**Ionizer bar for 300 mm wafers**

**Who needs it and why**
- Fabs that handle wafers in laminar-flow hoods and tool enclosures. A charged wafer attracts particles and can discharge into its circuits.
- The bar hangs in the falling air and gives off ions of both signs, which neutralise what lies below.

**Performance**
- Covers a 300 mm wafer lying 300 to 600 mm below.
- At 600 mm: from 1,000 V to 100 V within 30 s, with a remaining offset within ±60 V.
- Stays in balance without anyone adjusting it.

**Size and mass**
- Within 620 x 65 x 32 mm, without clips and cord.
- At most 550 g.

**Must fit**
- Our wall transformer: 24 V AC ±10%, 50/60 Hz, 145 mA at most. Its cord ends in an RJ-11 6P4C plug, 9.65 mm wide, with no earth.
- Our two spring clips. They grip a body 26 mm wide by a groove in each side, 1 mm wide and 1.2 mm deep, centred 16.5 mm below the top.

**Safety and service**
- Touching an emitter gives less than 0.5 mA.
- High voltage between emitters falls below 60 V within 30 s of unplugging.
- Worn emitter tips are changed with tweezers alone: they hold against 2 N and come out below 10 N.
- The inlet withstands a 40 N push or tug on the plug.
- A lamp, visible from below, shows that power is on.

**Environment**
- Clean air at 15 to 35 °C and 20 to 60% humidity, falling at 0.3 m/s or more.
- Earthed metal stays at least 150 mm away.
- No silicones. Wiped with a swab and diluted alcohol.

**Volume**
- 3,000 a year.

## Design

**What the plug and the missing earth decide**

The cord brings 24 V AC and no earth, so the high voltage has to be made inside the bar. For steady corona I aim at about 7.5 kV on each sign, or 15 kV between them.

A plain mains transformer is the obvious start. With a 10 x 10 mm iron core at 1.5 T and 50 Hz, the primary needs 24 / (4.44 x 50 x 1.5 x 0.0001) = 720 turns. Reaching 5.3 kV rms takes 221 times as many, about 160,000. I use pulses instead. A 10 µF capacitor charges through a resistor to 27 V, short of the 34 V peak, on one half wave and empties through the primary on the next, ringing at an estimated 11 kHz. An 8 mm ferrite rod then needs 24 turns: 27 / (2π x 11,000 x 24 x 0.00005) = 0.33 T. The secondary has 10,200. Two diodes charge one 470 pF capacitor to each sign.

For balance I could measure the offset and correct it, but that needs an earth reference and something to adjust. I leave the whole secondary side floating. If more ions of one sign leave, the bar's circuit charges the other way until both currents match. This holds only if nothing ties the secondary to the input, so insulation matters as much for balance as for safety.

**Where the points go**

A 300 mm wafer reaches 150 mm to each side of the middle. I put four points at 107 and 169 mm on both sides, so the outer ones stand 19 mm beyond its edge. Each pair has one positive and one negative point, 62 mm apart. One point of each sign at the ends would leave each half of the wafer under a single sign. Four evenly spaced points would stand 113 mm apart and leave no bay long enough for the high-voltage module. In pairs, the inner holders leave 198 mm between their plates, and the module is 197.5 mm long.

**A body that opens along the clip groove**

The clips fix a 26 mm body and the groove. A one-piece tube fails at assembly. An emitter holder reaches through the bottom edge and is 43.8 mm tall; lifted 7.5 mm to pass the screw port, it would hit the top. Two moulded halves would have the inner grooves as undercuts over their whole length. I therefore extrude two PVC profiles with 2 mm walls, 550 mm long, and let the gap between them be the clip groove.

The housing has one pair of shelves 13 mm above its bottom edge, with barbs 1.9 mm above them. The driver board, the module's rails and the holders' plates all use this groove, and all are 21.6 mm wide in a 22 mm channel. The cover's barbs catch 0.8 mm under the housing's lips. Passing them bends the tall housing sides: 1.5 x 2 x 0.8 / 20² = 0.6% strain, which PVC takes.

Moulded ABS caps lap 2.5 mm over both profiles. Each has one screw into the housing and one into the cover, so they also tie the profiles together. An open screw port can be extruded with the profile and needs no drilling. Only the emitter and lamp holes are milled, all from one side.

**Resin only where it is needed**

Filling the bar with resin would insulate everything. But the inside holds 511 cm³; less 50 cm³ for the parts and at 1.2 g/cm³, that is 550 g of resin on top of about 240 g of profile. I pot only the module and the four holders, under vacuum.

The module is a moulded ABS trough with a rectifier board, the transformer, diodes, capacitors and a bleeder. The bobbin divides the secondary into six chambers, so each sees 9.7 / 6 = 1.6 kV. At its hot end, 1.7 mm of glass-filled PBT and 0.5 mm of resin part the secondary from the primary. With the points out the peak may rise to 12.6 kV, or 5.7 kV/mm there.

One unbroken lead runs from the module to each holder and is cast in at both ends. The insulation is FEP rated at 22 kV, since silicone is barred. Plus runs on one side and minus on the other, 11 mm apart in moulded clips. The twisted pulse pair runs between and above them with the same insulation, and ends in the only internal plug.

**Touch, discharge and a new point**

With the points out I allow for 20 kV between plus and minus. Staying under 0.5 mA takes at least 40 megohm. One resistor of 68 megohm would do that, but it is rated for 10 kV, and an arc across it would leave nothing to limit the current. I put two in series at each point, which gives 0.15 mA then and 0.055 mA at 7.5 kV, and costs only 270 V at the 2 µA that I expect per point.

The two lie side by side, as the facing basins leave only 2 mm for a longer one. Their link runs back over them, so neighbouring ends differ by 10 kV and not by 20. Across the 1.8 mm of resin between them that is 5.6 kV/mm.

The two capacitors are 235 pF in series. With a 10 gigohm bleeder the time constant is 2.35 s, and 20 kV falls to 60 V in 5.8 of these, or 14 s.

A threaded point would need a tool and would rub off particles. Mine is a 2 mm titanium pin that clicks into a gold-plated beryllium copper socket with four tines. A funnel in the holder leads it through a 2.3 mm throat, and the bottom of the socket sets its height. The tip ends 0.8 mm inside the cup's rim, and the caps stand lower still.

**The inlet**

The jack is soldered to the driver board and pegged into it. The board has ears trapped between the housing's end and the cap, with 0.2 mm of play. A 40 N push bears on two patches of 1.6 x 1.6 mm, about 8 MPa. A tug goes into the cap and its screws, so the solder needn't hold the board in place.

The green LED sits under the same board and shines into a clear polycarbonate lens. It clears the lens by 1.1 mm, so the board can slide in past it.

**Making and assembling it**

At 3,000 a year, moulds pay for the caps, holders, lens, shell, bobbin and wire combs. Each has a straight pull, apart from one slide for the holder's wire clips and one for the bobbin's bore. Sockets and points are turned. I buy the jack, LED, ferrite rod, diodes, capacitors, resistors, terminal pins and screws.

Assembly runs from the inside out:
1. Wind the transformer, solder the rectifier board and pot the module with its leads.
2. Press the sockets into the holders, solder in the resistor pairs and leads, and pot the basins.
3. Glue in the lens and slide in the module from the right, with the holders riding above the open channel on their leads. Snap them in; they lock the module.
4. Clip in the leads, slide in the driver and plug in the pulse pair.
5. Snap on the cover, screw on the caps, push in the points and stick on the label.

**Check against the brief**

- Size: met, 559 x 57.5 x 29 mm over caps and lens, within 620 x 65 x 32 mm.
- Mass: I estimate 485 g against 550 g. To be weighed.
- Coverage, decay, offset and lasting balance: to be tested at 300 and 600 mm in air falling at 0.3 m/s, also with earthed metal 150 mm away.
- Supply: the pulses take 3.6 mJ x 60 = 0.22 W, and I estimate at most 1 W in all against 3.5 W. To be measured from 21.6 to 26.4 V.
- Plug and clips: the plug's fit is met, with a 9.9 mm mouth for its 9.65 mm. The groove is drawn as asked, 1 x 1.2 mm and centred 51 - 34.5 = 16.5 mm below the top. Hanging from the clips, the groove may open by the 0.2 mm of play in the cover's snaps, so their grip has yet to be tried.
- Touch current: met by calculation, 20 kV / 136 megohm = 0.15 mA against 0.5 mA. Each resistor then sees 10 kV, its full rating, and the larger of an unequal pair sees more. Before release they need a higher rating or closely matched values with the maker's consent, and repeated touches with the points out need a test.
- Discharge: met by calculation, 14 s against 30 s.
- Changing points: I estimate 4.5 N, or 8 N when dry. To be tested.
- Plug force: to be tested.
- Lamp: met; the lens stands 3.5 mm below the caps.
- Climate and wiping: to be tested. No silicone is used.

Some weak spots remain. The module and its four holders are wired for good, so they are replaced as one set. The housing joints have no gaskets and only the resin seals, so the bar is wiped and never rinsed. Titanium points are tough, but silicon ones are cleaner, and I claim no cleanroom class for these; which class the fabs need has yet to be asked. With a point out, its tines are bare behind the 2.3 mm throat. Tweezers can reach them, so the instructions must say to unplug the bar first.

design.py (build123d, millimetres) builds the pieces and their assembly, and ends with product, the parts list, where each made piece names the folder of its shop programs. Its other words: bodies: what moves as one, the first standing still; joins: how the copies of a body hold; flexible: thin and springy; order: each copy with the way it comes from, and how far; show: about six seconds of the product at work; in_place: wound, tied or threaded where it sits; yearly: how many are made in a year; spec: the ratings, loads, sizes and flows of such a product; harnesses: wires and cables with their ends, holds and runs, cut to length.

FILE: design.py
"""Self-balancing DC ionizer bar: 24 V AC in, four corona points at +-7.5 kV and 2 uA each.

Pieces are drawn as the bar hangs: x along it, y across it, z up from the emitter edge. 
The two mounting clips and the wall transformer are accessories; the grooves and the RJ-11 jack take them."""
from math import asin, degrees

from build123d import *


LENGTH = 559
DRAFT, BORE_DRAFT, ROOT_R = 1, 0.5, 0.5  # of the mouldings

# Housing and cover
BODY_H, BODY_W = 51, 26
WALL, EDGE_R = 2, 0.25
SEAM_Z, GROOVE_W, GROOVE_DEPTH = 34.5, 1, 1.2  # the seam is the groove that the mounting clips grip
LIP, LIP_H, LEG_T, LEG_H, LEG_BARB, LEG_PLAY = 1, 1.5, 1.4, 4, 1, 0.2  # snap joint of the cover
SHELF_Z, SHELF, RIB_T, BARB, BARB_H, SLOT_H = 13, 1.2, 1.5, 1, 4, 1.9  # grooves for driver, holders and module
PORT_Z, PORT_D, PORT_OD, PORT_SLIT, PORT_TOP = 4.5, 2.3, 5.4, 1.2, 6.7  # ports for ST2.9 screws
PAIR_PITCH, POINT_PITCH, EMITTER_HOLE = 276, 62, 11.2
LAMP_X, LAMP_HOLE, LAMP_SEAT, LAMP_SEAT_Z = -262, 7.3, 8.4, 0.8
LABEL_X, LABEL_Z, LABEL_L, LABEL_W, LABEL_T, LABEL_R = -103.5, 24.5, 176, 18, 0.15, 0.5

# Caps
CAP_H, CAP_W, CAP_L, CAP_R = 54, 29, 7, 2.5
CAP_WALL, CAP_PLAY, CAP_STOP = 1.8, 0.3, 4.5
BOSS_D, BOSS_TIE, WELL_D, WELL_DEPTH, SCREW_HOLE, WINDOW_PLAY = 8.4, 5, 6.2, 3.2, 3.4, 0.4
SCREW_D, SCREW_L, SCREW_HEAD, SCREW_HEAD_H = 2.9, 9.5, 5.5, 2.4

# Emitters
NOSE_D, NOSE_PROUD, CUP_D, RIM_R = 10.9, 0.8, 8.5, 0.5
PLATE_L, PLATE_W, PLATE_T, PLATE_R = 16, 21.6, 1.6, 0.3
FUNNEL_Z, THROAT_Z, THROAT_D, MOUTH_GAP = 8, 12, 2.3, 0.2  # the funnel leads a new point into its socket
POST_D, TINE_ROOM, SEAT_D, BORE_TAPER = 7.2, 3.6, 4, 0.1
BASIN_FROM, BASIN_TO, BASIN_W, BASIN_WALL, BASIN_TOP, BASIN_FILL = -6.5, 30, 19.2, 1.4, 29.5, 29
COMB_T, COMB_W, COMB_TOP = 1.8, 15.6, 43  # its clips hold the wires
SOCKET_BORE, TINE_D, TINE_L, SLIT_W, SLIT_L = 1.7, 2.8, 8, 0.5, 7.5
BEAD_L, RECESS_D, RECESS_L, COUNTERSINK = 0.8, 2.1, 2.6, 0.3  # the recess leaves a bead inside the socket's mouth
COLLAR_D, COLLAR_L, TAIL_D, TAIL_L, LEAD_IN = 4.04, 3, 1.2, 2.5, 0.2  # the collar is knurled
POINT_D, POINT_L, CONE_L, TIP_D, PILOT_D, PILOT_L, RAMP_L = 2, 21, 4, 0.1, 1.6, 5, 0.8
NECK_D, FLANK_L = 1.8, 0.4  # the socket's bead clicks into this neck of the point
RESISTOR_D, RESISTOR_L, RISER_X, FEED_X, FEED_Y, FEED_Z = 6.8, 18, 4.7, 26.3, 4.3, 6.5  # two resistors, at +-FEED_Y
EYE_D, EYE_T, EYE_HOLE = 2.8, 0.8, 1.3

# Lamp
LENS_D, LENS_PROUD, LENS_R = 8, 5, 0.5
LENS_SHANK, LENS_BORE, LENS_WALL = 7.1, 4.8, 1.1
LED_D, LED_L, LED_FLANGE, LED_FLANGE_T, LED_PITCH, LED_HOLE = 3, 5.2, 3.8, 1, 2.54, 0.9

# Driver board and jack
BOARD_T, BOARD_R, LEAD_OUT = 1.6, 0.5, 1
DRIVER_L, EAR_L, EAR_W = 94, 2.5, 25.2
HEADER_X, HEADER_PITCH, HEADER_HOLE = 87, 3.96, 1.7  # JST B2P-VH, for the plug of the pulse pair
JACK_L, JACK_W, JACK_H, JACK_FLOOR = 13.4, 12.4, 14, 3
MOUTH_W, MOUTH_H, MOUTH_DEPTH = 9.9, 6.9, 11.5  # takes an RJ-11 6P4C plug (TIA-1096-A)
LATCH_W, LATCH_SLOT, LATCH_STEP, LATCH_LIP = 6.2, 4.1, 1.4, 2  # RJ-11 latch
JACK_PINS = [(8.5, -1.53), (11.04, -0.51), (8.5, 0.51), (11.04, 1.53)]  # from the mouth
JACK_PEGS, PEG_D, PEG_HOLE, JACK_PIN_HOLE = [(6.2, 6), (6.2, -6)], 2.2, 2.3, 0.9

# Wires: AWG22 in 19 strands, 22 kV, in FEP that is etched so that the resin bonds to it
WIRE_D, WIRE_HOLE, PAD_PITCH = 2, 1.15, 4.6
PULSE_RUN, BUS_RUN, BUS_Y = 39.5, 37, 5.5  # the runs are heights; plus runs at +y, minus at -y, the pulse pair between them
LEAD_NECK, PULSE_NECK, CLIP_PLAY, CLIP_FLARE = 1.8, 2.2, 0.2, 0.4  # the pair passes its neck one wire above the other
COMB_X, NOTCH_H, NOTCH_PLAY, FOOT_H = 52, 1.5, 0.2, 3  # wire combs on the module
SOLDER_L, RESIN_HOLD = 1, 1  # a free length starts past the solder, or this far under the resin's face
LEAD_ARCHES = [(76, 51), (76, 42), (42, 42), (42, 51)]  # free lengths of each lead, out of the module and into its basin
PULSE_L, PRIMARY_TAIL, SKEIN_L, CROSSING_L = 117, 11, 5.5, 4.8  # free lengths of pulse pair and winding ends
PULSE_AMPS, TOUCH_AMPS, SECONDARY_AMPS = 0.7, 0.000055, 0.001  # rms; the pulse peaks at 20 A

# High-voltage module
SHELL_Z, SHELL_W, SHELL_H, SHELL_WALL, SHELL_R, RESIN_Z = 6.9, 19.2, 23, 1.3, 2, 22.5
RAIL_T, END_PLAY = 1.4, 0.25
SHELL_RIB, SHELL_RIB_H, SHELL_RIB_PITCH = (1, 10), 1.9, 80
RECTIFIER_L, RECTIFIER_W = 192, 15.6
INPUT_X, COIL_X, DIODE_X, OUTPUT_X, BLEEDER_X = -86, -48, (1, -7), (15, 20), 42
STORES = [(86.5, 3), (70, -3)]  # the plus and the minus capacitor
ROD_D, ROD_L, PRIMARY_D, PRIMARY_L, SECONDARY_D = 8, 60, 8.6, 56, 14.4
PRIMARY_TURNS, PRIMARY_STRIP, SECONDARY_TURNS, SECONDARY_WIRE, CHAMBERS = 24, (2, 0.2), 10200, 0.04, 6
TUBE_D, TUBE_BORE, FLANGE_W, CHAMBER, PARTITION, CHEEK, CROSSING = 13, 9.6, 15, 7, 1.2, 4, 1.2
CORE_RIBS, CORE_RIB, CORE_SEAT, VENT_D = 3, (1.9, 1.8), 8.7, 6
TAPE_D, TAPE_W, TAPE_X = 9.4, 8, -22  # on the core
COIL_Z, PIN_INSET, PIN_D, PIN_L, PIN_HOLE = 8, 1.4, 1, 6, 1.3
DIODE_D, DIODE_L, DIODE_PITCH, DISC_D, DISC_T, DISC_PITCH = 3, 12, 20, 13, 9, 10
BLEEDER_D, BLEEDER_L, BLEEDER_PITCH = 7, 30, 38
MOST_KV = 20  # from plus to minus with the points pulled out; 15 with them in
LEAD_D, LEAD_HOLE, STAND_OFF = 0.6, 0.9, 1
ROLLED_D, SKEIN_D = 0.7, 0.2  # the primary's ends are rolled round, the secondary's twisted into skeins

PROFILE_L = LENGTH - 2 * CAP_STOP
INNER_R = BODY_W / 2 - WALL
EMITTER_X = [(pair * PAIR_PITCH + side * POINT_PITCH) / 2 for pair in (-1, 1) for side in (-1, 1)]
PLATE_TOP, POST_TOP = SHELF_Z + PLATE_T, SHELF_Z + TINE_L + COLLAR_L
BASIN_X, BASIN_L = (BASIN_FROM + BASIN_TO) / 2, BASIN_TO - BASIN_FROM
SHELL_L = PAIR_PITCH - POINT_PITCH - PLATE_L - 2 * END_PLAY  # the plates of the inner holders are its end stops
RAIL_TOP = SHELF_Z + RAIL_T - SHELL_Z
SCREW_X = BODY_H / 2 - PORT_Z
DRIVER_X = -PROFILE_L / 2 - EAR_L
JACK_X, LED_X = -LENGTH / 2 - DRIVER_X, LAMP_X - DRIVER_X
BOBBIN_L = CHAMBERS * (CHAMBER + PARTITION) - PARTITION + 2 * CHEEK
CHAMBER_X = [(k - (CHAMBERS - 1) / 2) * (CHAMBER + PARTITION) for k in range(CHAMBERS)]
CORE_STOP = BOBBIN_L / 2 - PARTITION
COIL_PINS = [(end * (BOBBIN_L / 2 - PIN_INSET), end * BUS_Y) for end in (-1, 1)]  # cold end, hot end
CROSSING_Z = -TUBE_D / 2 - 0.1  # floor of the slots in which the secondary's wire passes the flanges
PIN_FOOT = -COIL_Z - BOARD_T - LEAD_OUT
RECTIFIER_Z = SHELL_WALL + SHELL_RIB_H
HEADER_PINS = [(HEADER_X, side * HEADER_PITCH / 2) for side in (1, -1)]
INPUT_PADS, PRIMARY_PADS = ([(INPUT_X, y), (INPUT_X, -y)] for y in (PAD_PITCH / 2, BUS_Y))
OUTPUT_PADS = [(x, side * BUS_Y) for x in OUTPUT_X for side in (1, -1)]
TWIST_D = 2 * WIRE_D
CAST_L = RESIN_Z - RESIN_HOLD - RECTIFIER_Z - BOARD_T - SOLDER_L  # of each wire in the module
ON_BASE = (Align.CENTER, Align.CENTER, Align.MIN)
FROM_END = (Align.MIN, Align.CENTER)
UPWARD = (Align.CENTER, Align.MIN)


def level(z):
    return Plane.XY.offset(z)


def edges_at(builder, z):
    return [e for e in builder.edges() if all(abs((e @ t).Z - z) < 1e-4 for t in (0, 0.5, 1))]


def corners(sketch):
    """The vertices at which an outline has a kink."""
    def ways(v):
        return [e.tangent_at(t) for e in sketch.edges() for t in (0, 1) if (e @ t - Vector(v)).length < 1e-5]
    return [v for v in sketch.vertices() if abs(Vector.dot(*ways(v))) < 0.99]


def screw_port():
    with BuildSketch() as port:
        with Locations((0, PORT_Z)):
            Circle(PORT_OD / 2)
        Rectangle(PORT_OD, PORT_Z, align=UPWARD)
        with Locations((0, WALL / 2)):
            Rectangle(BODY_W, PORT_TOP - WALL / 2, align=UPWARD, mode=Mode.INTERSECT)
    with BuildSketch() as bore:
        with Locations((0, PORT_Z)):
            Circle(PORT_D / 2)
            Rectangle(PORT_SLIT, PORT_OD, align=UPWARD)
    return port.sketch, bore.sketch


def trough(height):
    """An open channel with a round edge at y = 0 and a screw port inside that edge."""
    port, bore = screw_port()
    with BuildSketch() as section:
        with Locations((0, BODY_H / 2)):
            SlotOverall(BODY_H, BODY_W, rotation=90)
            SlotOverall(BODY_H - 2 * WALL, 2 * INNER_R, rotation=90, mode=Mode.SUBTRACT)
        Rectangle(2 * BODY_W, height, align=UPWARD, mode=Mode.INTERSECT)
        add(port)
        add(bore, mode=Mode.SUBTRACT)
    return section.sketch


def housing_section():
    top, back, barb_z = SEAM_Z - GROOVE_W / 2, INNER_R + WALL / 2, SHELF_Z + SLOT_H
    with BuildSketch() as section:
        add(trough(top))
        # The lip holds the cover; its top is a ramp, down which the holders' plates spread the channel
        Polygon((INNER_R - LIP, top - LIP_H), (back, top - LIP_H), (back, top), (INNER_R, top), (INNER_R - LIP, top - LIP), align=None)
        with Locations((INNER_R - SHELF, SHELF_Z)):
            Rectangle(SHELF + WALL / 2, RIB_T, align=(Align.MIN, Align.MAX))
        Polygon((INNER_R - BARB, barb_z), (back, barb_z), (back, barb_z + BARB_H + 0.5), (INNER_R, barb_z + BARB_H + 0.5),
                (INNER_R - BARB, barb_z + 0.5), align=None)
        mirror(about=Plane.YZ)
        fillet(corners(section), EDGE_R)
    return section.sketch


def cover_section():
    rim, seat, foot = SEAM_Z + GROOVE_W / 2, SEAM_Z - GROOVE_W / 2, SEAM_Z - LEG_H
    leg, catch, groove = INNER_R - LIP - LEG_PLAY, seat - LIP_H - LEG_PLAY, BODY_W / 2 - GROOVE_DEPTH
    with BuildSketch() as section:
        with Locations(Pos(0, BODY_H) * Rot(Z=180)):
            add(trough(BODY_H - rim))
        Polygon((leg - LEG_T, foot), (leg, foot), (leg + LEG_BARB, catch - 0.5), (leg + LEG_BARB, catch), (leg, catch),
                (leg, seat), (groove, seat), (groove, rim + WALL), (INNER_R, rim + WALL), (leg - LEG_T, rim), align=None)
        mirror(about=Plane.YZ)
        fillet(corners(section), EDGE_R)
    return section.sketch


def make_housing():
    with BuildPart() as housing:
        with BuildSketch(Plane.YZ):
            add(housing_section())
        extrude(amount=PROFILE_L / 2, both=True)
        with Locations(*[(x, 0) for x in EMITTER_X]):
            Cylinder(EMITTER_HOLE / 2, SHELF_Z, align=ON_BASE, mode=Mode.SUBTRACT)
        with Locations((LAMP_X, 0)):
            Cylinder(LAMP_HOLE / 2, SHELF_Z, align=ON_BASE, mode=Mode.SUBTRACT)
            Cylinder(LAMP_SEAT / 2, LAMP_SEAT_Z, align=ON_BASE, mode=Mode.SUBTRACT)
    return housing.part


def make_cover():
    with BuildPart() as cover:
        with BuildSketch(Plane.YZ):
            add(cover_section())
        extrude(amount=PROFILE_L / 2, both=True)
    return cover.part


def make_end_cap():
    """The outer face lies at z = 0; x points to the cover."""
    with BuildPart() as cap:
        with BuildSketch(level(CAP_L)):
            SlotOverall(CAP_H, CAP_W)
        extrude(amount=-CAP_L, taper=DRAFT)
        fillet(cap.edges().group_by(Axis.Z)[0], CAP_R)
        with BuildSketch(level(CAP_L)):
            SlotOverall(BODY_H + 2 * CAP_PLAY, BODY_W + 2 * CAP_PLAY)
        extrude(amount=CAP_WALL - CAP_L, taper=DRAFT, mode=Mode.SUBTRACT)
        fillet(edges_at(cap, CAP_WALL), ROOT_R)
        with BuildSketch(level(CAP_STOP)):  # the bosses bear on the ends of the profiles
            with GridLocations(2 * SCREW_X, 0, 2, 1):
                Circle(BOSS_D / 2)
            with GridLocations(2 * SCREW_X + BOSS_D, 0, 2, 1):
                Rectangle(BOSS_D, BOSS_TIE)
            SlotOverall(BODY_H + 1, BODY_W + 1, mode=Mode.INTERSECT)
        extrude(amount=CAP_WALL - CAP_STOP, taper=-DRAFT)
        with BuildSketch(level(WELL_DEPTH)):
            with GridLocations(2 * SCREW_X, 0, 2, 1):
                Circle(WELL_D / 2)
        extrude(amount=-WELL_DEPTH, taper=-DRAFT, mode=Mode.SUBTRACT)
        fillet(edges_at(cap, WELL_DEPTH), EDGE_R)
        with GridLocations(2 * SCREW_X, 0, 2, 1):
            Hole(SCREW_HOLE / 2)
    return cap.part


def make_jack_cap():
    with BuildPart() as cap:
        add(make_end_cap())
        with BuildSketch(level(CAP_WALL)):
            with Locations((SHELF_Z + BOARD_T + (JACK_H - BODY_H) / 2, 0)):
                RectangleRounded(JACK_H + 2 * WINDOW_PLAY, JACK_W + 2 * WINDOW_PLAY, ROOT_R)
        extrude(amount=-CAP_WALL, taper=-DRAFT, mode=Mode.SUBTRACT)
    return cap.part


def make_screw():
    with BuildPart() as screw:
        with BuildSketch(Plane.XZ):
            Polygon((0, -SCREW_L), (0.3, -SCREW_L), (SCREW_D / 2, 2.3 - SCREW_L), (SCREW_D / 2, 0), (SCREW_HEAD / 2, 0),
                    (SCREW_HEAD / 2, 1.4), (1.8, SCREW_HEAD_H), (0, SCREW_HEAD_H), align=None)
        revolve(axis=Axis.Z)
        with Locations((0, 0, SCREW_HEAD_H)):
            Box(2.8, 0.6, 2.4, mode=Mode.SUBTRACT)
            Box(0.6, 2.8, 2.4, mode=Mode.SUBTRACT)
    return screw.part


def basin_room():
    with BuildPart() as room:
        with BuildSketch(level(PLATE_TOP)):
            with Locations((BASIN_X, 0)):
                RectangleRounded(BASIN_L - 2 * BASIN_WALL, BASIN_W - 2 * BASIN_WALL, 1)
        extrude(amount=BASIN_TOP - PLATE_TOP, taper=-BORE_DRAFT)
        with BuildSketch(level(PLATE_TOP)):  # the post that carries the socket
            Circle(POST_D / 2)
        extrude(amount=POST_TOP - PLATE_TOP, taper=DRAFT, mode=Mode.SUBTRACT)
        fillet(edges_at(room, PLATE_TOP), ROOT_R)
    return room.part


def wire_clip(d, neck, run):
    """A round seat for a wire at the height run. The wire is pressed down a funnel and through the neck, and then lies unsqueezed."""
    r = (d + CLIP_PLAY) / 2
    with BuildSketch() as clip:
        Polygon((0, run), (neck / 2, run), (neck / 2, run + r), (neck / 2 + CLIP_FLARE, COMB_TOP), (0, COMB_TOP), align=None)
        mirror(about=Plane.YZ)
        with Locations((0, run)):
            Circle(r)
    return clip.sketch


def comb_clips(pulse):
    """The clips of the plus and the minus lead, and between them that of the pulse pair, whose mouth the cover's screw port shuts."""
    with BuildSketch() as clips:
        with GridLocations(2 * BUS_Y, 0, 2, 1):
            add(wire_clip(WIRE_D, LEAD_NECK, BUS_RUN))
        if pulse:
            add(wire_clip(TWIST_D, PULSE_NECK, PULSE_RUN))
    return clips.sketch


def make_holder():
    """A cup round the point, a plate that snaps into the housing's grooves, a basin for socket and resistors, and a comb for the wires."""
    with BuildSketch(level(PLATE_TOP)) as basin:
        with Locations((BASIN_X, 0)):
            RectangleRounded(BASIN_L, BASIN_W, 1 + BASIN_WALL)
    with BuildPart() as holder:
        with BuildSketch(level(PLATE_TOP)):
            RectangleRounded(PLATE_L, PLATE_W, 1)
        extrude(amount=-PLATE_T, taper=DRAFT)
        fillet(edges_at(holder, SHELF_Z), PLATE_R)
        extrude(basin.sketch, amount=-PLATE_T, taper=DRAFT)
        extrude(basin.sketch, amount=BASIN_TOP - PLATE_TOP, taper=BORE_DRAFT)
        with BuildSketch(level(PLATE_TOP)):
            with Locations((BASIN_FROM, 0)):
                Rectangle(COMB_T, COMB_W)
        extrude(amount=COMB_TOP - PLATE_TOP, taper=BORE_DRAFT)
        with BuildSketch(Plane.YZ.offset(BASIN_FROM)):
            add(comb_clips(pulse=True))
        extrude(amount=COMB_T, both=True, mode=Mode.SUBTRACT)
        add(basin_room(), mode=Mode.SUBTRACT)
        with BuildSketch(level(-NOSE_PROUD)):
            Circle(NOSE_D / 2)
        extrude(amount=SHELF_Z + NOSE_PROUD, taper=-BORE_DRAFT)
        fillet([e for e in edges_at(holder, SHELF_Z) if e.is_closed], ROOT_R)
        with BuildSketch(Plane.XZ):  # cup, funnel, throat, room for the tines, and the collar's seat
            floor, shoulder = SHELF_Z - MOUTH_GAP, SHELF_Z + TINE_L
            Polygon((0, -NOSE_PROUD), (CUP_D / 2, -NOSE_PROUD), (CUP_D / 2 - BORE_TAPER, FUNNEL_Z), (THROAT_D / 2, THROAT_Z),
                    (THROAT_D / 2, floor), (TINE_ROOM / 2 - BORE_TAPER, floor), (TINE_ROOM / 2, shoulder), (SEAT_D / 2, shoulder),
                    (SEAT_D / 2, POST_TOP - LEAD_IN), (SEAT_D / 2 + LEAD_IN, POST_TOP), (0, POST_TOP), align=None)
        revolve(axis=Axis.Z, mode=Mode.SUBTRACT)
        fillet(holder.edges().group_by(Axis.Z)[0], RIM_R)
    return holder.part


def make_socket():
    """Four spring tines with a bead round a blind bore, a knurled collar that is pressed hot into the holder, and a solder tail."""
    with BuildPart() as socket:
        Cylinder(TINE_D / 2, TINE_L, align=ON_BASE)
        with Locations((0, 0, TINE_L)):
            Cylinder(COLLAR_D / 2, COLLAR_L, align=ON_BASE)
        chamfer(socket.edges().group_by(Axis.Z)[-1], LEAD_IN)
        with Locations((0, 0, TINE_L + COLLAR_L)):
            Cylinder(TAIL_D / 2, TAIL_L, align=ON_BASE)
        Cylinder(SOCKET_BORE / 2, TINE_L, align=ON_BASE, mode=Mode.SUBTRACT)
        chamfer(min(edges_at(socket, 0), key=lambda e: e.radius), COUNTERSINK)
        with Locations((0, 0, BEAD_L)):
            Cylinder(RECESS_D / 2, RECESS_L, align=ON_BASE, mode=Mode.SUBTRACT)
        with PolarLocations(0, 2, angular_range=180):
            Box(COLLAR_D, SLIT_W, SLIT_L, align=ON_BASE, mode=Mode.SUBTRACT)
    return socket.part


def make_point():
    """The tip lies at z = 0. The pilot finds the socket, the ramp spreads its tines, and their bead drops into the neck."""
    mouth, pilot = POINT_L - TINE_L, POINT_L - PILOT_L
    with BuildPart() as point:
        with BuildSketch(Plane.XZ):
            Polygon((0, 0), (TIP_D / 2, 0), (POINT_D / 2, CONE_L), (POINT_D / 2, mouth - FLANK_L), (NECK_D / 2, mouth),
                    (NECK_D / 2, mouth + BEAD_L), (POINT_D / 2, mouth + BEAD_L + FLANK_L), (POINT_D / 2, pilot - RAMP_L), (PILOT_D / 2, pilot),
                    (PILOT_D / 2, POINT_L - LEAD_IN), (PILOT_D / 2 - LEAD_IN, POINT_L), (0, POINT_L), align=None)
        revolve(axis=Axis.Z)
    return point.part


def make_resistor():
    """Two resistors in series, side by side. The basin's floor is z = 0.

    One lead is bent to an eye round the socket's tail. The other stands up on the side where the wire runs, and takes its hooked end.
    The link runs back over both, so that neighbouring ends differ by only half the voltage."""
    z, eye = STAND_OFF + RESISTOR_D / 2, POST_TOP + TAIL_L / 2 - PLATE_TOP
    with BuildPart() as resistor:
        with BuildLine() as lead:
            FilletPolyline((FEED_X, FEED_Y, FEED_Z), (FEED_X, FEED_Y, z), (RISER_X, FEED_Y, z), (RISER_X, FEED_Y, eye),
                           (FEED_X, -FEED_Y, eye), (FEED_X, -FEED_Y, z), (RISER_X, -FEED_Y, z), (RISER_X, -FEED_Y, eye),
                           (0, 0, eye), radius=1)
        with BuildSketch(level(FEED_Z)):
            with Locations((FEED_X, FEED_Y)):
                Circle(LEAD_D / 2)
        sweep(path=lead.line)
        with Locations(*[((RISER_X + FEED_X) / 2, y, z) for y in (FEED_Y, -FEED_Y)]):
            Cylinder(RESISTOR_D / 2, RESISTOR_L, rotation=(0, 90, 0))
        with Locations((0, 0, eye)):
            Cylinder(EYE_D / 2, EYE_T)
            Cylinder(EYE_HOLE / 2, EYE_T, mode=Mode.SUBTRACT)
    return resistor.part


def make_holder_potting():
    with BuildPart() as resin:
        add(basin_room())
        split(bisect_by=level(BASIN_FILL), keep=Keep.BOTTOM)
        with Locations((0, 0, PLATE_TOP)):
            add(make_resistor(), mode=Mode.SUBTRACT)
        with Locations((0, 0, POST_TOP)):  # the tail with its solder
            Cylinder(EYE_HOLE / 2, TAIL_L, align=ON_BASE, mode=Mode.SUBTRACT)
        with Locations((FEED_X, FEED_Y, PLATE_TOP + FEED_Z)):  # the wire that is cast in
            Cylinder(WIRE_D / 2, BASIN_TOP, align=ON_BASE, mode=Mode.SUBTRACT)
    return resin.part


def make_lens():
    """The LED shines into its open end and slides past it with the driver board."""
    with BuildPart() as lens:
        with BuildSketch(level(LAMP_SEAT_Z)):
            Circle(LENS_D / 2)
        extrude(amount=-LENS_PROUD - LAMP_SEAT_Z, taper=DRAFT)
        fillet(lens.edges().group_by(Axis.Z)[0], LENS_R)
        with BuildSketch(level(LAMP_SEAT_Z)):
            Circle(LENS_SHANK / 2)
        extrude(amount=PORT_TOP - LAMP_SEAT_Z, taper=BORE_DRAFT)
        with BuildSketch(level(PORT_TOP)):
            Circle(LENS_BORE / 2)
        extrude(amount=LENS_WALL - LENS_PROUD - PORT_TOP, taper=BORE_DRAFT, mode=Mode.SUBTRACT)
        fillet(edges_at(lens, LENS_WALL - LENS_PROUD), ROOT_R)
    return lens.part


def make_led():
    """Its flange lies against the underside of the driver board, at z = 0."""
    with BuildPart() as led:
        with BuildSketch():
            Circle(LED_D / 2)
        extrude(amount=LED_D / 2 - LED_L)
        with Locations((0, 0, LED_D / 2 - LED_L)):
            Sphere(LED_D / 2)
        with Locations((0, 0, -LED_FLANGE_T)):
            Cylinder(LED_FLANGE / 2, LED_FLANGE_T, align=ON_BASE)
        with GridLocations(0, LED_PITCH, 1, 2):
            Cylinder(LEAD_D / 2, BOARD_T + LEAD_OUT, align=ON_BASE)
    return led.part


def make_label():
    with BuildPart() as label:
        with BuildSketch():
            RectangleRounded(LABEL_L, LABEL_W, LABEL_R)
        extrude(amount=LABEL_T)
    return label.part


def make_driver_board():
    """It slides in the housing's grooves until its ears meet the housing's end."""
    with BuildPart() as board:
        with BuildSketch() as outline:
            Rectangle(DRIVER_L, PLATE_W, align=FROM_END)
            Rectangle(EAR_L, EAR_W, align=FROM_END)
            fillet(outline.vertices().group_by(Axis.X)[-1], 2 * BOARD_R)
            with Locations((EAR_L + BOARD_R, PLATE_W / 2), (EAR_L + BOARD_R, -PLATE_W / 2)):
                Circle(BOARD_R, mode=Mode.SUBTRACT)  # router relief behind each ear
        extrude(amount=BOARD_T)
        for places, d in ((JACK_PEGS, PEG_HOLE), (JACK_PINS, JACK_PIN_HOLE)):
            with Locations(*[(JACK_X + x, y) for x, y in places]):
                Hole(d / 2)
        with Locations((LED_X, LED_PITCH / 2), (LED_X, -LED_PITCH / 2)):
            Hole(LED_HOLE / 2)
        with Locations(*HEADER_PINS):
            Hole(HEADER_HOLE / 2)
    return board.part


def make_jack():
    """RJ-11 6P4C jack, latch up. It stands on z = 0 with its mouth at x = 0."""
    with BuildPart() as jack:
        Box(JACK_L, JACK_W, JACK_H, align=(*FROM_END, Align.MIN))
        with BuildSketch(Plane.YZ):
            with Locations((0, JACK_FLOOR)):
                Rectangle(MOUTH_W, MOUTH_H, align=UPWARD)
                Rectangle(LATCH_W, MOUTH_H + LATCH_STEP, align=UPWARD)
                Rectangle(LATCH_SLOT, MOUTH_H + 2 * LATCH_STEP, align=UPWARD)
        extrude(amount=MOUTH_DEPTH, mode=Mode.SUBTRACT)
        with Locations((LATCH_LIP, 0, JACK_FLOOR)):
            Box(MOUTH_DEPTH - LATCH_LIP, LATCH_W, MOUTH_H + 2 * LATCH_STEP, align=(*FROM_END, Align.MIN), mode=Mode.SUBTRACT)
        with BuildSketch():
            with Locations(*JACK_PEGS):
                Circle(PEG_D / 2)
            with Locations(*JACK_PINS):
                Circle(LEAD_D / 2)
        extrude(amount=-BOARD_T - LEAD_OUT)
    return jack.part


def shell_room():
    with BuildPart() as room:
        with BuildSketch(level(SHELL_WALL)):
            RectangleRounded(SHELL_L - 2 * SHELL_WALL, SHELL_W - 2 * SHELL_WALL, 1.5)
        extrude(amount=SHELL_H - SHELL_WALL, taper=-BORE_DRAFT)
        fillet(room.edges().group_by(Axis.Z)[0], SHELL_R - SHELL_WALL)
        with BuildSketch(level(SHELL_WALL)):  # ribs that carry the rectifier board
            with GridLocations(SHELL_RIB_PITCH, 0, 3, 1):
                Rectangle(*SHELL_RIB)
        extrude(amount=SHELL_RIB_H, taper=DRAFT, mode=Mode.SUBTRACT)
    return room.part


def make_potting_shell():
    """Its rails slide in the housing's grooves; the notches in its rim take the wire combs."""
    with BuildPart() as shell:
        with BuildSketch(level(RAIL_TOP)) as waist:
            RectangleRounded(SHELL_L, SHELL_W, 1.5 + SHELL_WALL)
        extrude(amount=-RAIL_TOP, taper=BORE_DRAFT)
        fillet(shell.edges().group_by(Axis.Z)[0], SHELL_R)
        extrude(waist.sketch, amount=SHELL_H - RAIL_TOP, taper=BORE_DRAFT)
        with BuildSketch(level(RAIL_TOP)):
            RectangleRounded(SHELL_L - 4 * SHELL_R, PLATE_W, 1)
        extrude(amount=-RAIL_T, taper=DRAFT)
        add(shell_room(), mode=Mode.SUBTRACT)
        with BuildSketch(level(SHELL_H - NOTCH_H)):
            with GridLocations(2 * COMB_X, 0, 2, 1):
                Rectangle(COMB_T + NOTCH_PLAY, PLATE_W)
        extrude(amount=NOTCH_H, taper=-DRAFT, mode=Mode.SUBTRACT)
    return shell.part


def make_wire_comb():
    """It bridges the module and keeps the plus and the minus lead apart and away from the cover's legs; y is the height in the bar.

    Its ears fill the shell's notches, and its feet are cast into the resin.
    """
    rim, wall = SHELL_Z + SHELL_H, SHELL_W / 2 - SHELL_WALL
    ear, foot = rim - NOTCH_H, rim - FOOT_H
    with BuildPart() as comb:
        with BuildSketch():
            Polygon((0, rim), (BUS_Y, rim), (BUS_Y, foot), (COMB_W / 2, foot), (wall, ear), (SHELL_W / 2, ear), (SHELL_W / 2, rim),
                    (COMB_W / 2, rim), (COMB_W / 2, COMB_TOP), (0, COMB_TOP), align=None)
            mirror(about=Plane.YZ)
            add(comb_clips(pulse=False), mode=Mode.SUBTRACT)
        extrude(amount=COMB_T / 2, both=True)
    return comb.part


def aslant(x, pitch):
    """The place of a part that bridges the rectifier board from its plus side to its minus side."""
    return Pos(x, 0) * Rot(Z=-degrees(asin(2 * BUS_Y / pitch)))


def feet(place, pitch):
    return [tuple((place * Pos(end * pitch / 2, 0)).position)[:2] for end in (-1, 1)]


def make_rectifier_board():
    with BuildPart() as board:
        with BuildSketch():
            RectangleRounded(RECTIFIER_L, RECTIFIER_W, 2 * BOARD_R)
        extrude(amount=BOARD_T)
        with Locations(*[(COIL_X + x, y) for x, y in COIL_PINS], *PRIMARY_PADS):
            Hole(PIN_HOLE / 2)
        for places, pitch in ((DIODES, DIODE_PITCH), (CAPACITORS, DISC_PITCH), ([BLEEDER], BLEEDER_PITCH)):
            with Locations(*[foot for place in places for foot in feet(place, pitch)]):
                Hole(LEAD_HOLE / 2)
        with Locations(*INPUT_PADS, *OUTPUT_PADS):
            Hole(WIRE_HOLE / 2)
    return board.part


def make_bobbin():
    """Its axis is x. The partitions stand on the board, and the pins are moulded into the cheeks.

    The core goes in at the cold end, up to a wall at the hot end, where the tube is thickest.
    """
    stop, depth = Plane.YZ.offset(CORE_STOP), CORE_STOP + BOBBIN_L / 2
    with BuildPart() as bobbin:
        Cylinder(TUBE_D / 2, BOBBIN_L - CHEEK, rotation=(0, 90, 0))
        for count, pitch, thick, drop in ((2, BOBBIN_L - CHEEK, CHEEK, FLANGE_W / 2), (CHAMBERS - 1, CHAMBER + PARTITION, PARTITION, COIL_Z)):
            with BuildSketch(mode=Mode.PRIVATE) as flanges:
                with GridLocations(pitch, 0, count, 1):
                    Rectangle(thick, FLANGE_W)
            extrude(flanges.sketch, amount=FLANGE_W / 2, taper=DRAFT)
            extrude(flanges.sketch, amount=-drop, taper=DRAFT)
        with BuildSketch(stop):
            Circle(TUBE_BORE / 2)
        extrude(amount=-depth, taper=-BORE_DRAFT, mode=Mode.SUBTRACT)
        with BuildSketch(stop):  # ribs centre the primary at the hot end and its tape at the cold end; the resin runs between them
            with PolarLocations(CORE_SEAT / 2, CORE_RIBS, 90):
                Rectangle(*CORE_RIB, align=FROM_END)
        extrude(amount=PARTITION - depth, taper=BORE_DRAFT)
        with BuildSketch(stop):
            Circle(VENT_D / 2)
        extrude(amount=PARTITION, mode=Mode.SUBTRACT)
        with BuildSketch(level(CROSSING_Z)):
            Rectangle(BOBBIN_L, CROSSING)  # the wire goes through these slots to the floor of each chamber, and out to the pins
            with GridLocations(BOBBIN_L, 0, 2, 1):  # a step under each cheek leaves room to wrap it on the pin
                Rectangle(2 * (CHEEK - PARTITION), FLANGE_W)
        extrude(amount=TUBE_D / 2 - COIL_Z, mode=Mode.SUBTRACT)
        with Locations(*COIL_PINS):
            add(make_pin(), mode=Mode.SUBTRACT)
    return bobbin.part


def sleeve(outside, inside, length):
    with BuildPart() as part:
        with BuildSketch(Plane.YZ):
            Circle(outside / 2)
            if inside:
                Circle(inside / 2, mode=Mode.SUBTRACT)
        extrude(amount=length / 2, both=True)
    return part.part


def make_ferrite_rod():
    return sleeve(ROD_D, 0, ROD_L)


def make_primary():
    """One close layer of enamelled strip. Its start is laid along the rod under the turns, so both leads leave at the cold end."""
    return sleeve(PRIMARY_D, ROD_D, PRIMARY_L)


def make_core_tape():
    """It ties down the primary's cold end and takes up the draft of the bobbin's ribs."""
    return sleeve(TAPE_D, PRIMARY_D, TAPE_W)


def make_secondary():
    """One of the sections, which are wound one after the other from the same wire."""
    return sleeve(SECONDARY_D, TUBE_D, CHAMBER)


def make_pin():
    with BuildPart() as pin:
        with BuildSketch(level(PIN_FOOT)):
            Circle(PIN_D / 2)
        extrude(amount=PIN_L)
    return pin.part


def axial(d, length, pitch):
    """A part with a lead at each end. It stands on z = 0."""
    z, foot = STAND_OFF + d / 2, -BOARD_T - LEAD_OUT
    with BuildPart() as part:
        with BuildLine(Plane.XZ) as lead:
            FilletPolyline((-pitch / 2, foot), (-pitch / 2, z), (pitch / 2, z), (pitch / 2, foot), radius=1)
        with BuildSketch(level(foot)):
            with Locations((-pitch / 2, 0)):
                Circle(LEAD_D / 2)
        sweep(path=lead.line)
        with Locations((0, 0, z)):
            Cylinder(d / 2, length, rotation=(0, 90, 0))
    return part.part


def make_diode():
    """Its cathode is toward +x."""
    return axial(DIODE_D, DIODE_L, DIODE_PITCH)


def make_bleeder():
    """It holds the output down when the points are out, and empties the capacitors once the plug is pulled."""
    return axial(BLEEDER_D, BLEEDER_L, BLEEDER_PITCH)


def make_capacitor():
    z = STAND_OFF + DISC_D / 2
    with BuildPart() as capacitor:
        with Locations((0, 0, z)):
            Cylinder(DISC_D / 2, DISC_T, rotation=(90, 0, 0))
        fillet(capacitor.edges().filter_by(GeomType.CIRCLE), 1.5)
        with BuildSketch(level(z)):
            with GridLocations(DISC_PITCH, 0, 2, 1):
                Circle(LEAD_D / 2)
        extrude(amount=-z - BOARD_T - LEAD_OUT)
    return capacitor.part


# Places in the potting shell
ON_RECTIFIER = Pos(0, 0, RECTIFIER_Z + BOARD_T)
COIL = ON_RECTIFIER * Pos(COIL_X, 0, COIL_Z)
CORE = COIL * Pos(CORE_STOP - ROD_L / 2, 0)
TAPE = CORE * Pos(TAPE_X, 0)
PINS = [COIL * Pos(x, y) for x, y in COIL_PINS]
DIODES = [ON_RECTIFIER * Pos(DIODE_X[0], BUS_Y), ON_RECTIFIER * aslant(DIODE_X[1], DIODE_PITCH) * Rot(Z=180)]
CAPACITORS = [ON_RECTIFIER * Pos(x, y) for x, y in STORES]
BLEEDER = ON_RECTIFIER * aslant(BLEEDER_X, BLEEDER_PITCH)
COMBS = [Pos(end * COMB_X, 0, -SHELL_Z) * Plane.YZ.location for end in (-1, 1)]


def make_potting():
    with BuildPart() as resin:
        add(shell_room())
        split(bisect_by=level(RESIN_Z), keep=Keep.BOTTOM)
        with BuildSketch(level(RECTIFIER_Z)):
            RectangleRounded(RECTIFIER_L, RECTIFIER_W, 2 * BOARD_R)
        extrude(amount=BOARD_T, mode=Mode.SUBTRACT)
        core, coil = [make_ferrite_rod(), make_primary()], [sleeve(SECONDARY_D, TUBE_D - 1, BOBBIN_L - CHEEK), make_bobbin()]
        for places, parts in (([CORE], core), ([TAPE], [make_core_tape()]), ([COIL], coil), (PINS, [make_pin()]),
                              (DIODES, [make_diode()]), (CAPACITORS, [make_capacitor()]), ([BLEEDER], [make_bleeder()]),
                              (COMBS, [make_wire_comb()])):
            for part in parts:
                with Locations(*places):
                    add(part, mode=Mode.SUBTRACT)
        for pads, d in ((OUTPUT_PADS, WIRE_D), ([(INPUT_X, 0)], TWIST_D)):  # the wires that are cast in
            with Locations(ON_RECTIFIER), Locations(*pads):
                Cylinder(d / 2, SHELL_H, align=ON_BASE, mode=Mode.SUBTRACT)
    return resin.part


# Places in the product
POSE = Pos(0, -BODY_H / 2, CAP_W / 2) * Rot(X=-90)
CAPS = [POSE * Plane((end * LENGTH / 2, 0, BODY_H / 2), x_dir=(0, 0, 1), z_dir=(-end, 0, 0)).location for end in (-1, 1)]
EMITTERS = [POSE * Pos(x, 0) * Rot(Z=180 * (k % 2)) for k, x in enumerate(EMITTER_X)]  # the basins of a pair face each other
DRIVER = POSE * Pos(DRIVER_X, 0, SHELF_Z)
MODULE = POSE * Pos(0, 0, SHELL_Z)
SECTIONS = [f"Secondary-{k + 1}" for k in range(CHAMBERS)]
RIGHT, UP, DOWN, LEFT = (1, 0, 0), (0, 1, 0), (0, -1, 0), (-1, 0, 0)


def spot(place, *point):
    return tuple((place * Pos(*point)).position)


def hold(copy, at, along, after):
    return {"by": copy, "at": at, "along": along, "after": after}


def module_pads(ref):
    return {"board": "Rectifier board-1", "ref": ref, "out": UP}


def module_resin(x, y):
    """The resin is the strain relief of each wire that leaves the module."""
    return hold("Potting-1", spot(MODULE, x, y, RESIN_Z - RESIN_HOLD), UP, "Potting-1")


def on_coil(copy, by, point, out):
    return {"on": copy, "by": by, "at": spot(MODULE * COIL, *point), "out": out}


def fep_wire(net, start, end, colour, amps, pin="1"):
    return {"kind": f"1x0.34 FEP 22 kV wire, {colour}", "d": WIRE_D, "from": start, "to": end, "cores": [[net, pin, pin, colour, amps]]}


def coil_wire(net, start, end, mm2, d, amps):
    return {"kind": f"1x{mm2} enamelled copper wire, brown", "d": d, "from": start, "to": end, "cores": [[net, "1", "1", "brown", amps]]}


def primary_leads():
    """The ends of the strip leave at the cold end, one on each side of the rod, and are soldered into the board beside the pulse pair."""
    ends, runs, cables = {}, [], []
    for k, net, side in ((1, "START", 1), (2, "END", -1)):
        ends[f"tail {k}"] = on_coil("Primary-1", "lead", (CORE_STOP - (ROD_L + PRIMARY_L) / 2, side * (ROD_D + ROLLED_D) / 2, 0), LEFT)
        ends[f"pad {k}"] = module_pads(f"J{k + 2}")
        runs.append([f"tail {k}", PRIMARY_TAIL, f"pad {k}"])
        cables.append(coil_wire(net, f"tail {k}", f"pad {k}", 0.4, ROLLED_D, PULSE_AMPS))
    return {"name": "Primary leads", "after": "@transformer", "ends": ends, "runs": runs, "cables": cables}


def secondary_leads():
    """The skeins pass the cheeks' slots, and are wrapped on the pins and dip-soldered."""
    ends, runs, cables, z = {}, [], [], SKEIN_D - SECONDARY_D / 2
    for k, net, section, way in ((1, "COLD", SECTIONS[0], -1), (2, "HOT", SECTIONS[-1], 1)):
        x, y = COIL_PINS[k - 1]
        ends[f"skein {k}"] = on_coil(section, "lead", (way * (BOBBIN_L / 2 - CHEEK), 0, z), (way, 0, 0))
        ends[f"pin {k}"] = on_coil(f"Bobbin pin-{k}", "solder", (x, y - way * PIN_D / 2, z), (0, 0, way))
        runs.append([f"skein {k}", SKEIN_L, f"pin {k}"])
        cables.append(coil_wire(net, f"skein {k}", f"pin {k}", 0.01, SKEIN_D, SECONDARY_AMPS))
    for k in range(1, CHAMBERS):
        ends[f"top {k}"] = on_coil(SECTIONS[k - 1], "lead", (CHAMBER_X[k - 1], 0, -(SECONDARY_D + SKEIN_D) / 2), RIGHT)
        ends[f"floor {k + 1}"] = on_coil(SECTIONS[k], "lead", (CHAMBER_X[k] - CHAMBER / 2, 0, CROSSING_Z - SKEIN_D), LEFT)
        runs.append([f"top {k}", CROSSING_L, f"floor {k + 1}"])
        cables.append(coil_wire(f"CROSS{k}", f"top {k}", f"floor {k + 1}", 0.0013, SKEIN_D, SECONDARY_AMPS))
    return {"name": "Secondary leads", "after": SECTIONS[-1], "ends": ends, "runs": runs, "cables": cables}


def pulse_pair():
    """Twisted, and insulated like the leads that it passes. Its keyed and latched JST VHR-2N plug parts the module from the driver.

    It is captive in the middle clips of the two left holders, and slides in them.
    """
    bends = [spot(POSE, x, 0, PULSE_RUN) for x in (INPUT_X, DRIVER_X + HEADER_X)]
    return {"name": "Pulse pair", "after": "Bleeder-1",
            "ends": {"pads": module_pads("J1"), "plug": {"board": "Driver board-1", "ref": "J2", "after": "@driver"}},
            "holds": {"module": module_resin(INPUT_X, 0)},
            "runs": [{"via": ["pads", CAST_L, "module", PULSE_L, *bends, "plug"], "cover": "twisted", "dressed": True}],
            "cables": [fep_wire("START>ANODE", "pads", "plug", "white", PULSE_AMPS, "1"),
                       fep_wire("END>COIL", "pads", "plug", "blue", PULSE_AMPS, "2")]}


def emitter_lead(k):
    """One unbroken lead from the module to a resistor, cast in at both ends.

    Its two arches hold the slack that lets the holder stand 40 above its seat while the lead is out of the combs.
    """
    (x, y), place, (rise, drop) = OUTPUT_PADS[k - 1], EMITTERS[k - 1], LEAD_ARCHES[k - 1]
    net, colour = ("PLUS", "red") if y > 0 else ("MINUS", "black")
    comb_x, comb, inner = (-COMB_X, "Wire comb-1", 2) if EMITTER_X[k - 1] < 0 else (COMB_X, "Wire comb-2", 3)
    holder_x = spot(EMITTERS[inner - 1], BASIN_FROM, 0, 0)[0]
    resistor, resin, joint, face = f"Resistor-{k}", f"Holder potting-{k}", PLATE_TOP + FEED_Z, BASIN_FILL - RESIN_HOLD
    holds = {"module": module_resin(x, y),
             "comb": hold(comb, spot(POSE, comb_x, y, BUS_RUN), RIGHT, "@emitter 4"),
             "holder": hold(f"Holder-{inner}", spot(POSE, holder_x, y, BUS_RUN), RIGHT, "@emitter 4"),
             "basin": hold(resin, spot(place, FEED_X, FEED_Y, face), UP, resin)}
    return {"name": f"Emitter lead {k}", "after": "Bleeder-1", "holds": holds,
            "ends": {"pad": module_pads(f"J{k + 4}"),
                     "resistor": {"on": resistor, "by": "solder", "at": spot(place, FEED_X, FEED_Y, joint), "out": UP, "after": resistor}},
            "runs": [["pad", CAST_L, "module", rise, "comb", abs(holder_x - comb_x), "holder", drop, "basin",
                      face - joint - SOLDER_L, "resistor"]],
            "cables": [fep_wire(net, "pad", "resistor", colour, TOUCH_AMPS)]}

if __name__ == "__main__":
    screw, holder, socket, point = make_screw(), make_holder(), make_socket(), make_point()
    resistor, holder_potting, wire_comb = make_resistor(), make_holder_potting(), make_wire_comb()
    secondary, pin, diode, capacitor = make_secondary(), make_pin(), make_diode(), make_capacitor()
    assembly = Compound(children=[
        POSE * make_housing(),  # Housing-1
        POSE * make_cover(),  # Cover-1
        CAPS[0] * make_jack_cap(),  # Jack cap-1
        CAPS[1] * make_end_cap(),  # End cap-1
        *[cap * Pos(x, 0, WELL_DEPTH) * Rot(X=180) * screw for cap in CAPS for x in (-SCREW_X, SCREW_X)],  # Screw
        *[place * holder for place in EMITTERS],  # Holder
        *[place * Pos(0, 0, SHELF_Z) * socket for place in EMITTERS],  # Socket
        *[place * Pos(0, 0, SHELF_Z + TINE_L - POINT_L) * point for place in EMITTERS],  # Emitter point
        *[place * Pos(0, 0, PLATE_TOP) * resistor for place in EMITTERS],  # Resistor
        *[place * holder_potting for place in EMITTERS],  # Holder potting
        DRIVER * make_driver_board(),  # Driver board-1
        DRIVER * Pos(JACK_X, 0, BOARD_T) * make_jack(),  # Jack-1
        DRIVER * Pos(LED_X, 0) * make_led(),  # LED-1
        POSE * Pos(LAMP_X, 0) * make_lens(),  # Lens-1
        MODULE * make_potting_shell(),  # Potting shell-1
        MODULE * Pos(0, 0, RECTIFIER_Z) * make_rectifier_board(),  # Rectifier board-1
        MODULE * COIL * make_bobbin(),  # Bobbin-1
        MODULE * CORE * make_ferrite_rod(),  # Ferrite rod-1
        MODULE * CORE * make_primary(),  # Primary-1
        MODULE * TAPE * make_core_tape(),  # Core tape-1
        *[MODULE * COIL * Pos(x, 0) * secondary for x in CHAMBER_X],  # Secondary
        *[MODULE * place * pin for place in PINS],  # Bobbin pin
        *[MODULE * place * diode for place in DIODES],  # Diode
        *[MODULE * place * capacitor for place in CAPACITORS],  # Capacitor
        MODULE * BLEEDER * make_bleeder(),  # Bleeder-1
        *[MODULE * place * wire_comb for place in COMBS],  # Wire comb
        MODULE * make_potting(),  # Potting-1
        POSE * Pos(LABEL_X, -BODY_W / 2, LABEL_Z) * Rot(X=90) * make_label(),  # Label-1
    ])

FOUR, TWO = (1, 2, 3, 4), (1, 2)
product = {
    "name": "Ionizer bar",
    "yearly": 3000,
    "pieces": {
        "Housing": {"folder": "housing", "material": "PVC", "finish": "#e6e3c6 plastic"},
        "Cover": {"folder": "cover", "material": "PVC", "finish": "#e6e3c6 plastic"},
        "Jack cap": {"folder": "jack_cap", "material": "ABS V0", "finish": "#e6ebe2 plastic"},
        "End cap": {"folder": "end_cap", "material": "ABS V0", "finish": "#e6ebe2 plastic"},
        "Screw": {"bought": "TAPPING 2.9x9.5", "material": "stainless steel 304", "finish": "stainless steel"},
        "Holder": {"folder": "holder", "material": "PBT-GF30 V0", "finish": "#96948a plastic"},
        "Socket": {"folder": "socket", "material": "beryllium copper", "finish": "gold", "flexible": True},  # only its tines flex
        "Emitter point": {"folder": "point", "material": "titanium grade 2", "finish": "titanium"},
        "Resistor": {"bought": "two metal-glaze high-voltage resistors 68 Mohm 10 kV 1 W, axial, soldered in series",
                     "finish": "light blue plastic", "grams": 3.4},
        "Holder potting": {"folder": "holder_potting", "material": "cast epoxy", "finish": "#5a3c1e plastic"},
        "Driver board": {"folder": "driver_board", "material": "FR4", "finish": "green plastic"},
        "Jack": {"bought": "RJ-11 6P4C modular jack, side entry, 1.5 A", "material": "PBT-GF30 V0", "finish": "dark grey plastic", "grams": 2},
        "Lens": {"folder": "lens", "material": "PC", "finish": "clear"},
        "LED": {"bought": "green LED lamp, 3 mm, 20 mA", "material": "cast epoxy", "finish": "#bfe8c4 plastic", "grams": 0.15},
        "Potting shell": {"folder": "potting_shell", "material": "ABS V0", "finish": "black plastic"},
        "Rectifier board": {"folder": "rectifier_board", "material": "FR4", "finish": "green plastic"},
        "Bobbin": {"folder": "bobbin", "material": "PBT-GF30 V0", "finish": "black plastic"},
        "Ferrite rod": {"bought": "ferrite rod 8 x 60, MnZn", "material": "ferrite MnZn", "finish": "dark grey", "grams": 14.5},
        "Primary": {"folder": "primary", "material": "copper winding", "finish": "copper"},
        "Core tape": {"folder": "core_tape", "material": "insulation winding", "finish": "yellow plastic"},
        "Secondary": {"folder": "secondary", "material": "copper winding", "finish": "copper"},
        "Bobbin pin": {"bought": "tinned terminal pin 1 x 6", "material": "phosphor bronze", "finish": "tin", "grams": 0.04},
        "Diode": {"bought": "high-voltage diode 30 kV 5 mA, axial", "finish": "black plastic", "grams": 0.4},
        "Capacitor": {"bought": "ceramic disc capacitor 470 pF 20 kV", "finish": "blue plastic", "grams": 3.5},
        "Bleeder": {"bought": "thick-film high-voltage resistor 10 Gohm, 22 kV when potted, axial", "finish": "red plastic", "grams": 3.5},
        "Wire comb": {"folder": "wire_comb", "material": "ABS V0", "finish": "#e6ebe2 plastic"},
        "Potting": {"folder": "potting", "material": "cast epoxy", "finish": "#5a3c1e plastic"},
        "Label": {"folder": "label", "material": "polyester film", "finish": "#c9cdca plastic"},
    },
    "bodies": {"bar": ["Housing-1"]},
    "joins": [
        ["Cover-1", "Housing-1", "snap"],
        ["Label-1", "Housing-1", "glue"],  # self-adhesive
        ["Lens-1", "Housing-1", "glue"],
        *[[copy, "Driver board-1", "solder"] for copy in ("LED-1", "Jack-1")],
        *[[f"Holder-{k}", "Housing-1", "snap"] for k in FOUR],
        *[[f"Socket-{k}", f"Holder-{k}", "press"] for k in FOUR],
        *[[f"Socket-{k}", f"Resistor-{k}", "solder"] for k in FOUR],
        *[[f"Socket-{k}", f"Emitter point-{k}", "clamp"] for k in FOUR],
        *[[f"Holder potting-{k}", f"{part}-{k}", "glue"] for part in ("Holder", "Resistor") for k in FOUR],
        *[["Potting-1", copy, "glue"] for copy in ("Potting shell-1", "Rectifier board-1", "Bleeder-1", "Bobbin-1", "Ferrite rod-1", "Primary-1",
                                                   "Core tape-1", *SECTIONS, "Wire comb-1", "Wire comb-2")],
        *[["Primary-1", copy, "glue"] for copy in ("Ferrite rod-1", "Core tape-1")],
        *[[section, "Bobbin-1", "glue"] for section in SECTIONS],
        *[[f"Bobbin pin-{k}", "Bobbin-1", "overmould"] for k in TWO],
        *[[f"{part}-{k}", "Rectifier board-1", "solder"] for part in ("Bobbin pin", "Diode", "Capacitor") for k in TWO],
        ["Bleeder-1", "Rectifier board-1", "solder"],
    ],
    # Jack and lamp are soldered to the driver and need no wires; nothing is earthed
    "harnesses": [primary_leads(), secondary_leads(), pulse_pair(), *[emitter_lead(k) for k in FOUR]],
    "order": [
        {"group": "core", "steps": [{"put": ["Ferrite rod-1"]}, *[{"put": [copy], "in_place": "wound"} for copy in ("Primary-1", "Core tape-1")]]},
        {"group": "transformer", "steps": [
            {"put": ["Bobbin-1"]},
            # The pins stand in the mould and come out of it with the bobbin
            {"put": ["Bobbin pin-1", "Bobbin pin-2"], "from": DOWN, "travel": 10},
            {"put": SECTIONS, "in_place": "wound"},
            {"put": ["@core"], "from": LEFT, "travel": 65}]},
        {"group": "rectifier", "steps": [
            {"put": ["Rectifier board-1"]},
            {"put": ["@transformer"], "from": UP, "travel": 15},
            {"put": ["Diode-1", "Diode-2", "Capacitor-1", "Capacitor-2", "Bleeder-1"], "from": UP, "travel": 25}]},
        {"group": "module", "steps": [
            {"put": ["Potting shell-1"]},
            {"put": ["@rectifier"], "from": UP, "travel": 30},
            {"put": ["Wire comb-1", "Wire comb-2"], "from": UP, "travel": 10},
            # A jig holds the wires upright, and the plug out of the resin, until it has cured
            {"put": ["Potting-1"], "in_place": "poured"}]},
        # Each lead of the module is soldered to its resistor pair before that goes into the basin
        *[{"group": f"emitter {k}", "steps": [
            {"put": [f"Holder-{k}"]},
            {"put": [f"Socket-{k}"], "from": UP, "travel": 35},
            {"put": [f"Resistor-{k}"], "from": UP, "travel": 30},
            {"put": [f"Holder potting-{k}"], "in_place": "poured"}]} for k in FOUR],
        {"group": "driver", "steps": [
            {"put": ["Driver board-1"]},
            {"put": ["LED-1"], "from": DOWN, "travel": 10},
            {"put": ["Jack-1"], "from": UP, "travel": 10}]},
        {"put": ["Housing-1"]},
        {"put": ["Lens-1"], "from": DOWN, "travel": 20},
        # With the pulse pair folded back, the holders ride above the open channel on their leads while the module slides in, and then lock it
        {"put": ["@module"], "from": RIGHT, "travel": 380},
        *[{"put": [f"@emitter {k}"], "from": UP, "travel": 40} for k in FOUR],
        # The leads are pressed into the combs before the driver slides in
        {"put": ["@driver"], "from": LEFT, "travel": 100},
        # The pulse pair is plugged in from above, and then pressed into its clips, before the cover goes on
        {"put": ["Cover-1"], "from": UP, "travel": 15},
        {"put": ["Jack cap-1"], "from": LEFT, "travel": 15},
        {"put": ["Screw-1", "Screw-2"], "from": LEFT, "travel": 15},
        {"put": ["End cap-1"], "from": RIGHT, "travel": 15},
        {"put": ["Screw-3", "Screw-4"], "from": RIGHT, "travel": 15},
        {"put": [f"Emitter point-{k}" for k in FOUR], "from": DOWN, "travel": 30},
        {"put": ["Label-1"], "from": (0, 0, 1), "travel": 10},
    ],
    "show": [{"light": False, "seconds": 1.5}, {"light": True, "seconds": 4.5}],
    "spec": {
        "size": [LENGTH, (CAP_H + BODY_H) / 2 + LENS_PROUD, CAP_W], "grams": 485, "volts": 24, "watts": 3.5, "range_c": [15, 35],
        "mates": [["Jack-1", "RJ-11 6P4C"], ["Cover-1", "clip groove"]],  # the groove lies between cover and housing
        "wetted": [f"{part}-{k}" for part in ("Emitter point", "Socket", "Holder") for k in FOUR], "meets": ["air corona", "ozone"],
    },
}
